**Kick-off: ISO-K DN100 to DN63 reducing nipple**

Builders of high-vacuum lines keep needing to connect a small valve to a larger pump inlet. We want a rigid adapter with a DN100 clamp flange at one end and a DN63 one at the other. Volume is 400 a year, in lots of a few dozen. It is a mid-priced catalogue item, so cost matters, but a leaking one is worthless.

**Interfaces (ISO 1609, ISO-K), DN100 / DN63, in mm**
- Flange outside 130 / 95, thickness 12
- Centering diameter 102 / 70, +0.2/0. Ring spigots enter 2.05; the DN100 spigot is 101.9 outside, 99 inside. The ring's web bears just outside the spigot.
- O-ring (FKM) contact from 107 to 120 / 75 to 89
- Four double claw clamps per joint, claws about 20 wide, in a rear groove 125 / 90 outside and at least 5 wide
- Some customers use loose bolt collars, held by a 3 mm wire round the rim, centred 4.5 behind the sealing face

**Targets**
- At most 85 mm over the sealing faces, with at least 45 mm between the flange backs for clamps and spanner
- At least 125 l/s for air in molecular flow
- At most 1.6 kg
- Full vacuum inside, 1 bar outside, tenfold margin against collapse
- Horizontal line, pump fixed: an 8 kg valve hangs on the DN63 end, its centre 100 mm beyond our face. Threefold margin on yield.
- Bakeout to 130 °C, indoors
- Helium leakage below 1e-8 mbar l/s on every unit, and no pockets that trap gas on the vacuum side

**Making it**
We are a general metal shop with sawing, laser cutting, bending, milling, turning, welding and surface treatment. Outside suppliers offer castings, forgings, spinnings, mouldings, coatings and the usual stock metals.

The designer's answer:

## What the line asks of the body

The standard fixes both rims. What lies between them is free: the path for the gas, the place where the diameter steps, and the way the vacuum wall is closed.

- **Air pressure.** Over the DN63 seal, about 82.5 mm across: 0.1 N/mm² × π/4 × 82.5² = 535 N. I take all of it as compression in the body, which is on the safe side.
- **Hanging valve.** 80 N × 100 mm = 8 N·m at the small face, and 80 N × 175 mm = 14 N·m at the large face of a 75 mm body.
- **Heat.** At 130 °C I count on about 130 MPa yield for low-carbon stainless steel.

## Where to make the step

| Layout | Result |
| --- | --- |
| Small tube all the way, step made in the large flange | Three simple round pieces and two seams. Free space behind both rims. **Chosen.** |
| DN100-size tube, step at the small end | A tube over 100 mm across is wider than the 95 mm flange, so the clamps can't get behind it. |
| Cone between the flanges | Better flow than we need. A rolled cone adds a lengthwise seam to the vacuum wall; a spun one needs a tool for 400 a year. |
| Turned from solid bar | No seams, but a 130 × 75 mm billet weighs 7.9 kg for a part of 1.4 kg. |

With two 12 mm flanges, the clamp room and the length limit allow 69 to 85 mm over the faces. I take 75 mm, which leaves 51 mm between the backs.

## A bore wide enough for the pump

Drawn tube of 63.5 mm outside with a 1.6 mm wall has a 60.3 mm bore. A hole of that size passes 331 l/s; a tube 1.24 diameters long lets through about 0.46 of that, so about 150 l/s. A 50.8 mm tube with the same wall gives only about 85 l/s and fails.

Collapse doesn't set the wall. A long tube of this section buckles at 2E/(1−ν²) × (1.6/61.9)³ = 7.3 MPa, but at 130 °C it yields first, at 2 × 130 × 1.6/63.5 = 6.55 MPa, or about 65 bar. I keep 1.6 mm because it is stock.

## Closing the vacuum wall from inside

A weld on the outside would leave the fit between tube and flange open to the vacuum, as a slow leak of trapped gas. So each seam lies in the bore, where the tube's square end meets a shoulder in the flange. All three bores are 60.3 mm, so the seam is flush and fuses without filler.

The tube sits in a socket 63.8 mm across and 6 mm deep. The 0.15 mm gap round it opens to the room. It vents the back of the weld and lets helium reach it in the leak test. It also accepts tube that is up to 0.25 mm oversize. The shoulders set the length: 6 + 63 + 6 = 75 mm.

Each seam is only 6 mm behind a sealing face. The torch reaches it easily, but the heat is close to the face.

## Seating the centering rings without thinning the large flange

Both seats are 3 mm deep, so a 2.05 mm spigot stops 0.95 mm above the floor and the ring's web meets the face.

In the small flange the seat is an open recess, 70.1 mm across. It leaves 3 mm of metal between its floor and the tube's shoulder. For the valve load I let one claw carry the whole moment, and cut the flange straight across just outside the socket. Of its 12 mm I count the 7 mm between the floors of the front and rear grooves:

- Small flange: 8 N·m / 79 mm ≈ 101 N. On a 10.1 mm lever, across 66 × 7 mm, that is 2 MPa.
- Large flange: 14 N·m / 112 mm ≈ 125 N. On a 27.6 mm lever, across 110 × 7 mm, that is 4 MPa.

The valve load alone would allow an open recess in the large flange too. But that would thin it to 9 mm from the socket out to the centering wall, and leave 3 mm in front of the seam. So the large seat is a ring groove, from 95 to 102.1 mm, round a solid land. That keeps 6 mm in front of the seam and the full 12 mm from the socket out to the ring groove, where the plate is (12/9)³ = 2.4 times as stiff. Both help the wide face to stay flat when the weld shrinks. The land adds about 0.1 kg, which the mass limit allows. It clears the ring's 99 mm bore by 2 mm a side. The price is an extra milling cut, and that some rings no longer fit: those with a bore under 95 mm, or with a screen across the spigot's end. The brief's 99 mm ring fits; whether buyers use the others is still to be asked.

## Rims for claws and collars

The claw grooves run from 113 to 125 mm and from 78 to 90 mm: 6 mm wide and 2 mm deep, with a 2.5 mm lip outside that stops a claw sliding off. A half-round groove of 1.5 mm radius in each rim takes half the thickness of the collar wire. There are no bolt holes, so the nipple clamps at any angle.

## Materials and processes

| Piece | Material | Process | What it asks of the shape |
| --- | --- | --- | --- |
| Large flange | stainless steel 304L | Ring laser-cut from 15 mm plate; back turned; claw and ring grooves milled; front turned last | Grooves wide enough for stock cutters; centering wall and sealing face finished in one chucking |
| Small flange | stainless steel 304L | The same, but its recess is bored | Small corner radii that the spigot clears |
| Tube | stainless steel 304L | Drawn tube, sawn, then faced and chamfered on the lathe | Stock diameter and wall; ends square, with no chamfer in the bore |

304L is low in carbon, so the weld zone keeps its corrosion resistance. Plate and drawn tube avoid the pores of a casting, and 400 a year pays for no die.

Our lathe has no face-grooving blade, so the face grooves go to the mill. This happens while the front still has spare stock, so no finished sealing face lies under a cutter or in the jaws. The tool marks of the last turning cut run round the face, not straight across the seal.

Plate and tube are the only metal bought for it. Centering rings, O-rings and clamps belong to the customer's joint.

## Order of assembly

1. Degrease the pieces. Lay the large flange face down and stand the tube in its socket.
2. Put on the small flange, its claw groove facing the other.
3. Line up the bores on an expanding mandrel and tack both seams. The sockets alone would allow 0.15 mm of offset at each end.
4. Draw the mandrel and run one continuous TIG weld inside each end, under argon.
5. Brush, pickle, rinse, passivate and dry.
6. Check length and flatness, then leak-test with helium, cap and bag.

## Check against the brief

| Target | Verdict |
| --- | --- |
| ISO-K interfaces | Met: 130 and 95 mm outside, 12 mm thick, seats 102.1 and 70.1 mm. The flat faces run from 103.1 to 129 and from 71.1 to 94 mm, wider than the O-ring contact. |
| Length ≤ 85 mm, clamp room ≥ 45 mm | Met: 75 and 51 mm |
| Flow ≥ 125 l/s | Met by calculation: about 150 l/s |
| Mass ≤ 1.6 kg | Met: about 174 cm³ of steel, 1.37 kg |
| Tenfold margin on collapse | Met: about 65 bar for the tube, the thinnest wall |
| Threefold margin under the valve | Still to be worked out. The valve alone puts about 4 MPa into the large flange. With only half the wall fused, the large seam sees 13.5 N·m / 2,350 mm³ + 535 N / 154 mm² = 9 MPa. These sums leave out the clamps' preload and the local bending where the flange tries to turn on the thin tube. Both must be worked out before release, at the seams and in the small flange's 3 mm shoulder. If the total passes 130 / 3 = 43 MPa at a seam, the tube needs a thicker wall; if it does so in the shoulder, the small flange needs a shallower socket. |
| 130 °C | Met for the material: all 304L, which keeps about 130 MPa yield and resists indoor air. The hot stresses stay open with the valve load. |
| No trapped gas | Met by layout: the sockets vent outside, the ring seats into the bore |
| Leakage < 1e-8 mbar l/s | To be tested on every unit |
| Mid-range cost | Not costed; a lot of a few dozen has to be priced, milling set-ups included |

Weak spots still open:

- **Heat near the seals.** Each face must be flat within 0.1 mm after welding. That has to be proved on the first lot; if it fails, the faces need stock left on for turning after the weld.
- **Uneven seam.** A 1.6 mm wall meets a much heavier flange with no relief groove, so the arc must be aimed at the flange's side. Trial seams, cut open, must show the depth of fusion.
- **Socket gaps.** They can hold pickling acid and need a thorough rinse. Unless a trial shows that it gets all the acid out, pickling must be kept to the bore, with paste.
- **Milling.** The face grooves cost three extra set-ups per nipple.

design.py (build123d, millimetres) builds the pieces and their assembly, and ends with product, the parts list, where each made piece names the folder of its shop programs. Its other words: joins: how the copies of a body hold; order: each copy with the way it comes from, and how far; carries: the load of its use; yearly: how many are made in a year; spec: the ratings, loads, sizes and flows of such a product; fills: oil, gas, sand, potting or vacuum in a vessel, not drawn.

FILE: design.py
"""ISO-K DN100 to DN63 straight reducing nipple: two flanges, welded to a tube from inside."""

from build123d import *


MATERIAL = "stainless steel 304L"
LENGTH = 75  # over the two sealing faces

# Tube
TUBE_OD = 63.5  # 2.5 in drawn tube
TUBE_WALL = 1.6
BORE = TUBE_OD - 2 * TUBE_WALL  # flush through all three pieces

# Large flange: ISO 1609, ISO-K DN100
LARGE_OD = 130
LARGE_SEAT_OD = 102.1  # 102 +0.2/0 at mid-tolerance; centres an ISO100 centering ring
LARGE_SEAT_ID = 95  # the seat is a ring groove round a flat land, which the ISO100 ring's 99 bore clears by 2 a side
LARGE_SEAT_R = 0.2  # at the foot of the centering wall

# Small flange: ISO 1609, ISO-K DN63
SMALL_OD = 95
SMALL_SEAT_OD = 70.1  # 70 +0.2/0 at mid-tolerance; centres an ISO63 centering ring

# Both flanges
THICK = 12
SEAT_DEPTH = 3
CLAW_LIP = 2.5  # keeps ISO-K M8 claw clamps in their groove, 125 or 90 outside
CLAW_WIDTH = 6
CLAW_DEPTH = 2
WIRE_R = 1.5  # rim groove for the 3 mm retaining wire of a bolt collar
WIRE_Z = 4.5  # its middle, behind the sealing face
SOCKET_D = TUBE_OD + 0.3  # the 2.51 in weld socket; takes tube 0.25 oversize, and vents the weld's back
SOCKET_DEPTH = 6
CHAMFER = 0.5  # rim, claw groove and centering wall
DEBURR = 0.3  # all other outside edges but those of the weld seams
CORNER_R = 0.4  # inside corners of the bored steps

# Weldment
FLATNESS = 0.1  # of each sealing face after welding
LEAK_RATE = 1e-8  # mbar l/s of helium at most, tested on every nipple

SHOULDER_Z = THICK - SOCKET_DEPTH  # the tube's end and the weld seam, behind the sealing face
TUBE_LENGTH = LENGTH - 2 * SHOULDER_Z


def claw_groove(od):
    """Outer and inner diameter of the claw groove in a flange of this size."""
    outer = od - 2 * CLAW_LIP
    return outer, outer - 2 * CLAW_WIDTH


def circles(piece, z, *diameters):
    """The round edges of these diameters at height z."""
    edges = piece.edges().filter_by(GeomType.CIRCLE).filter_by_position(Axis.Z, z - 0.01, z + 0.01)
    return [edge for edge in edges if any(abs(2 * edge.radius - d) < 0.01 for d in diameters)]


def flange_body(od):
    """What both flanges share. The sealing face lies on z = 0, the back at z = THICK."""
    claw_od, claw_id = claw_groove(od)
    back = Plane.XY.offset(THICK)
    with BuildPart() as flange:
        with BuildSketch():
            Circle(od / 2)
            Circle(BORE / 2, mode=Mode.SUBTRACT)
        extrude(amount=THICK)
        # Tube socket
        with BuildSketch(back):
            Circle(SOCKET_D / 2)
        extrude(amount=-SOCKET_DEPTH, mode=Mode.SUBTRACT)
        fillet(circles(flange, SHOULDER_Z, SOCKET_D), CORNER_R)
        # Claw groove; milled, as the lathe has no face-grooving blade
        with BuildSketch(back):
            Circle(claw_od / 2)
            Circle(claw_id / 2, mode=Mode.SUBTRACT)
        extrude(amount=-CLAW_DEPTH, mode=Mode.SUBTRACT)
        # Rim groove, with its edges broken
        with BuildSketch(Plane.XZ):
            with Locations((od / 2, WIRE_Z)):
                Circle(WIRE_R)
                Trapezoid(2 * (WIRE_R + DEBURR), 2 * DEBURR, 45, rotation=90, align=(Align.CENTER, Align.MIN))
        revolve(axis=Axis.Z, mode=Mode.SUBTRACT)
        chamfer(circles(flange, 0, od) + circles(flange, THICK, od, claw_od, claw_id), CHAMFER)
        chamfer(circles(flange, THICK, SOCKET_D), DEBURR)
    return flange.part


def make_large_flange():
    with BuildPart() as flange:
        add(flange_body(LARGE_OD))
        # Ring groove for the centering ring; milled, but for its turned centering wall
        with BuildSketch():
            Circle(LARGE_SEAT_OD / 2)
            Circle(LARGE_SEAT_ID / 2, mode=Mode.SUBTRACT)
        extrude(amount=SEAT_DEPTH, mode=Mode.SUBTRACT)
        fillet(circles(flange, SEAT_DEPTH, LARGE_SEAT_OD), LARGE_SEAT_R)
        chamfer(circles(flange, 0, LARGE_SEAT_OD), CHAMFER)
        chamfer(circles(flange, 0, LARGE_SEAT_ID, BORE), DEBURR)
    return flange.part


def make_small_flange():
    with BuildPart() as flange:
        add(flange_body(SMALL_OD))
        # Recess for the centering ring
        with BuildSketch():
            Circle(SMALL_SEAT_OD / 2)
        extrude(amount=SEAT_DEPTH, mode=Mode.SUBTRACT)
        fillet(circles(flange, SEAT_DEPTH, SMALL_SEAT_OD), CORNER_R)
        chamfer(circles(flange, 0, SMALL_SEAT_OD), CHAMFER)
        chamfer(circles(flange, SEAT_DEPTH, BORE), DEBURR)
    return flange.part


def make_tube():
    with BuildPart() as tube:
        with BuildSketch():
            Circle(TUBE_OD / 2)
            Circle(BORE / 2, mode=Mode.SUBTRACT)
        extrude(amount=TUBE_LENGTH)
        # The chamfers clear the sockets' corners; the bore stays square for the welds
        chamfer(circles(tube, 0, TUBE_OD) + circles(tube, TUBE_LENGTH, TUBE_OD), DEBURR)
    return tube.part


if __name__ == "__main__":
    assembly = Compound(children=[
        Location((0, 0, 0)) * make_large_flange(),  # Large flange-1
        Location((0, 0, SHOULDER_Z)) * make_tube(),  # Tube-1
        Location((0, 0, LENGTH), (180, 0, 0)) * make_small_flange(),  # Small flange-1
    ])

product = {
    "name": "ISO-K DN100 to DN63 reducing nipple",
    "yearly": 400,
    "pieces": {
        "Large flange": {"folder": "large_flange", "material": MATERIAL, "finish": "stainless"},
        "Tube": {"folder": "tube", "material": MATERIAL, "finish": "stainless"},
        "Small flange": {"folder": "small_flange", "material": MATERIAL, "finish": "stainless"},
    },
    # Tacked on an expanding mandrel that lines up the three bores; after welding, pickled and helium leak-tested
    # One continuous TIG weld at each end, inside the bore, without filler; the beads are drawn flush
    "joins": [["Tube-1", "Large flange-1", "weld"], ["Small flange-1", "Tube-1", "weld"]],
    "order": [
        {"put": ["Large flange-1"]},
        {"put": ["Tube-1"], "from": [0, 0, 1], "travel": 2 * SOCKET_DEPTH},
        {"put": ["Small flange-1"], "from": [0, 0, 1], "travel": 2 * SOCKET_DEPTH},
    ],
    "fills": [{"in": "Tube-1", "of": "vacuum", "litres": 0.2}],
    "carries": [{"on": ["Small flange-1"], "newtons": 535}],
    "spec": {
        "size": [LARGE_OD, LARGE_OD, LENGTH],
        "grams": 1370,
        "mates": [["Large flange-1", "ISO-K100"], ["Small flange-1", "ISO-K63"]],
        "loads": [{"in": "Tube-1", "bar": 1}],
        "flows": [{"of": "vacuum", "bar": 1, "in": [0, 0, SHOULDER_Z], "out": [0, 0, LENGTH - SHOULDER_Z], "bore": 60}],
    },
}
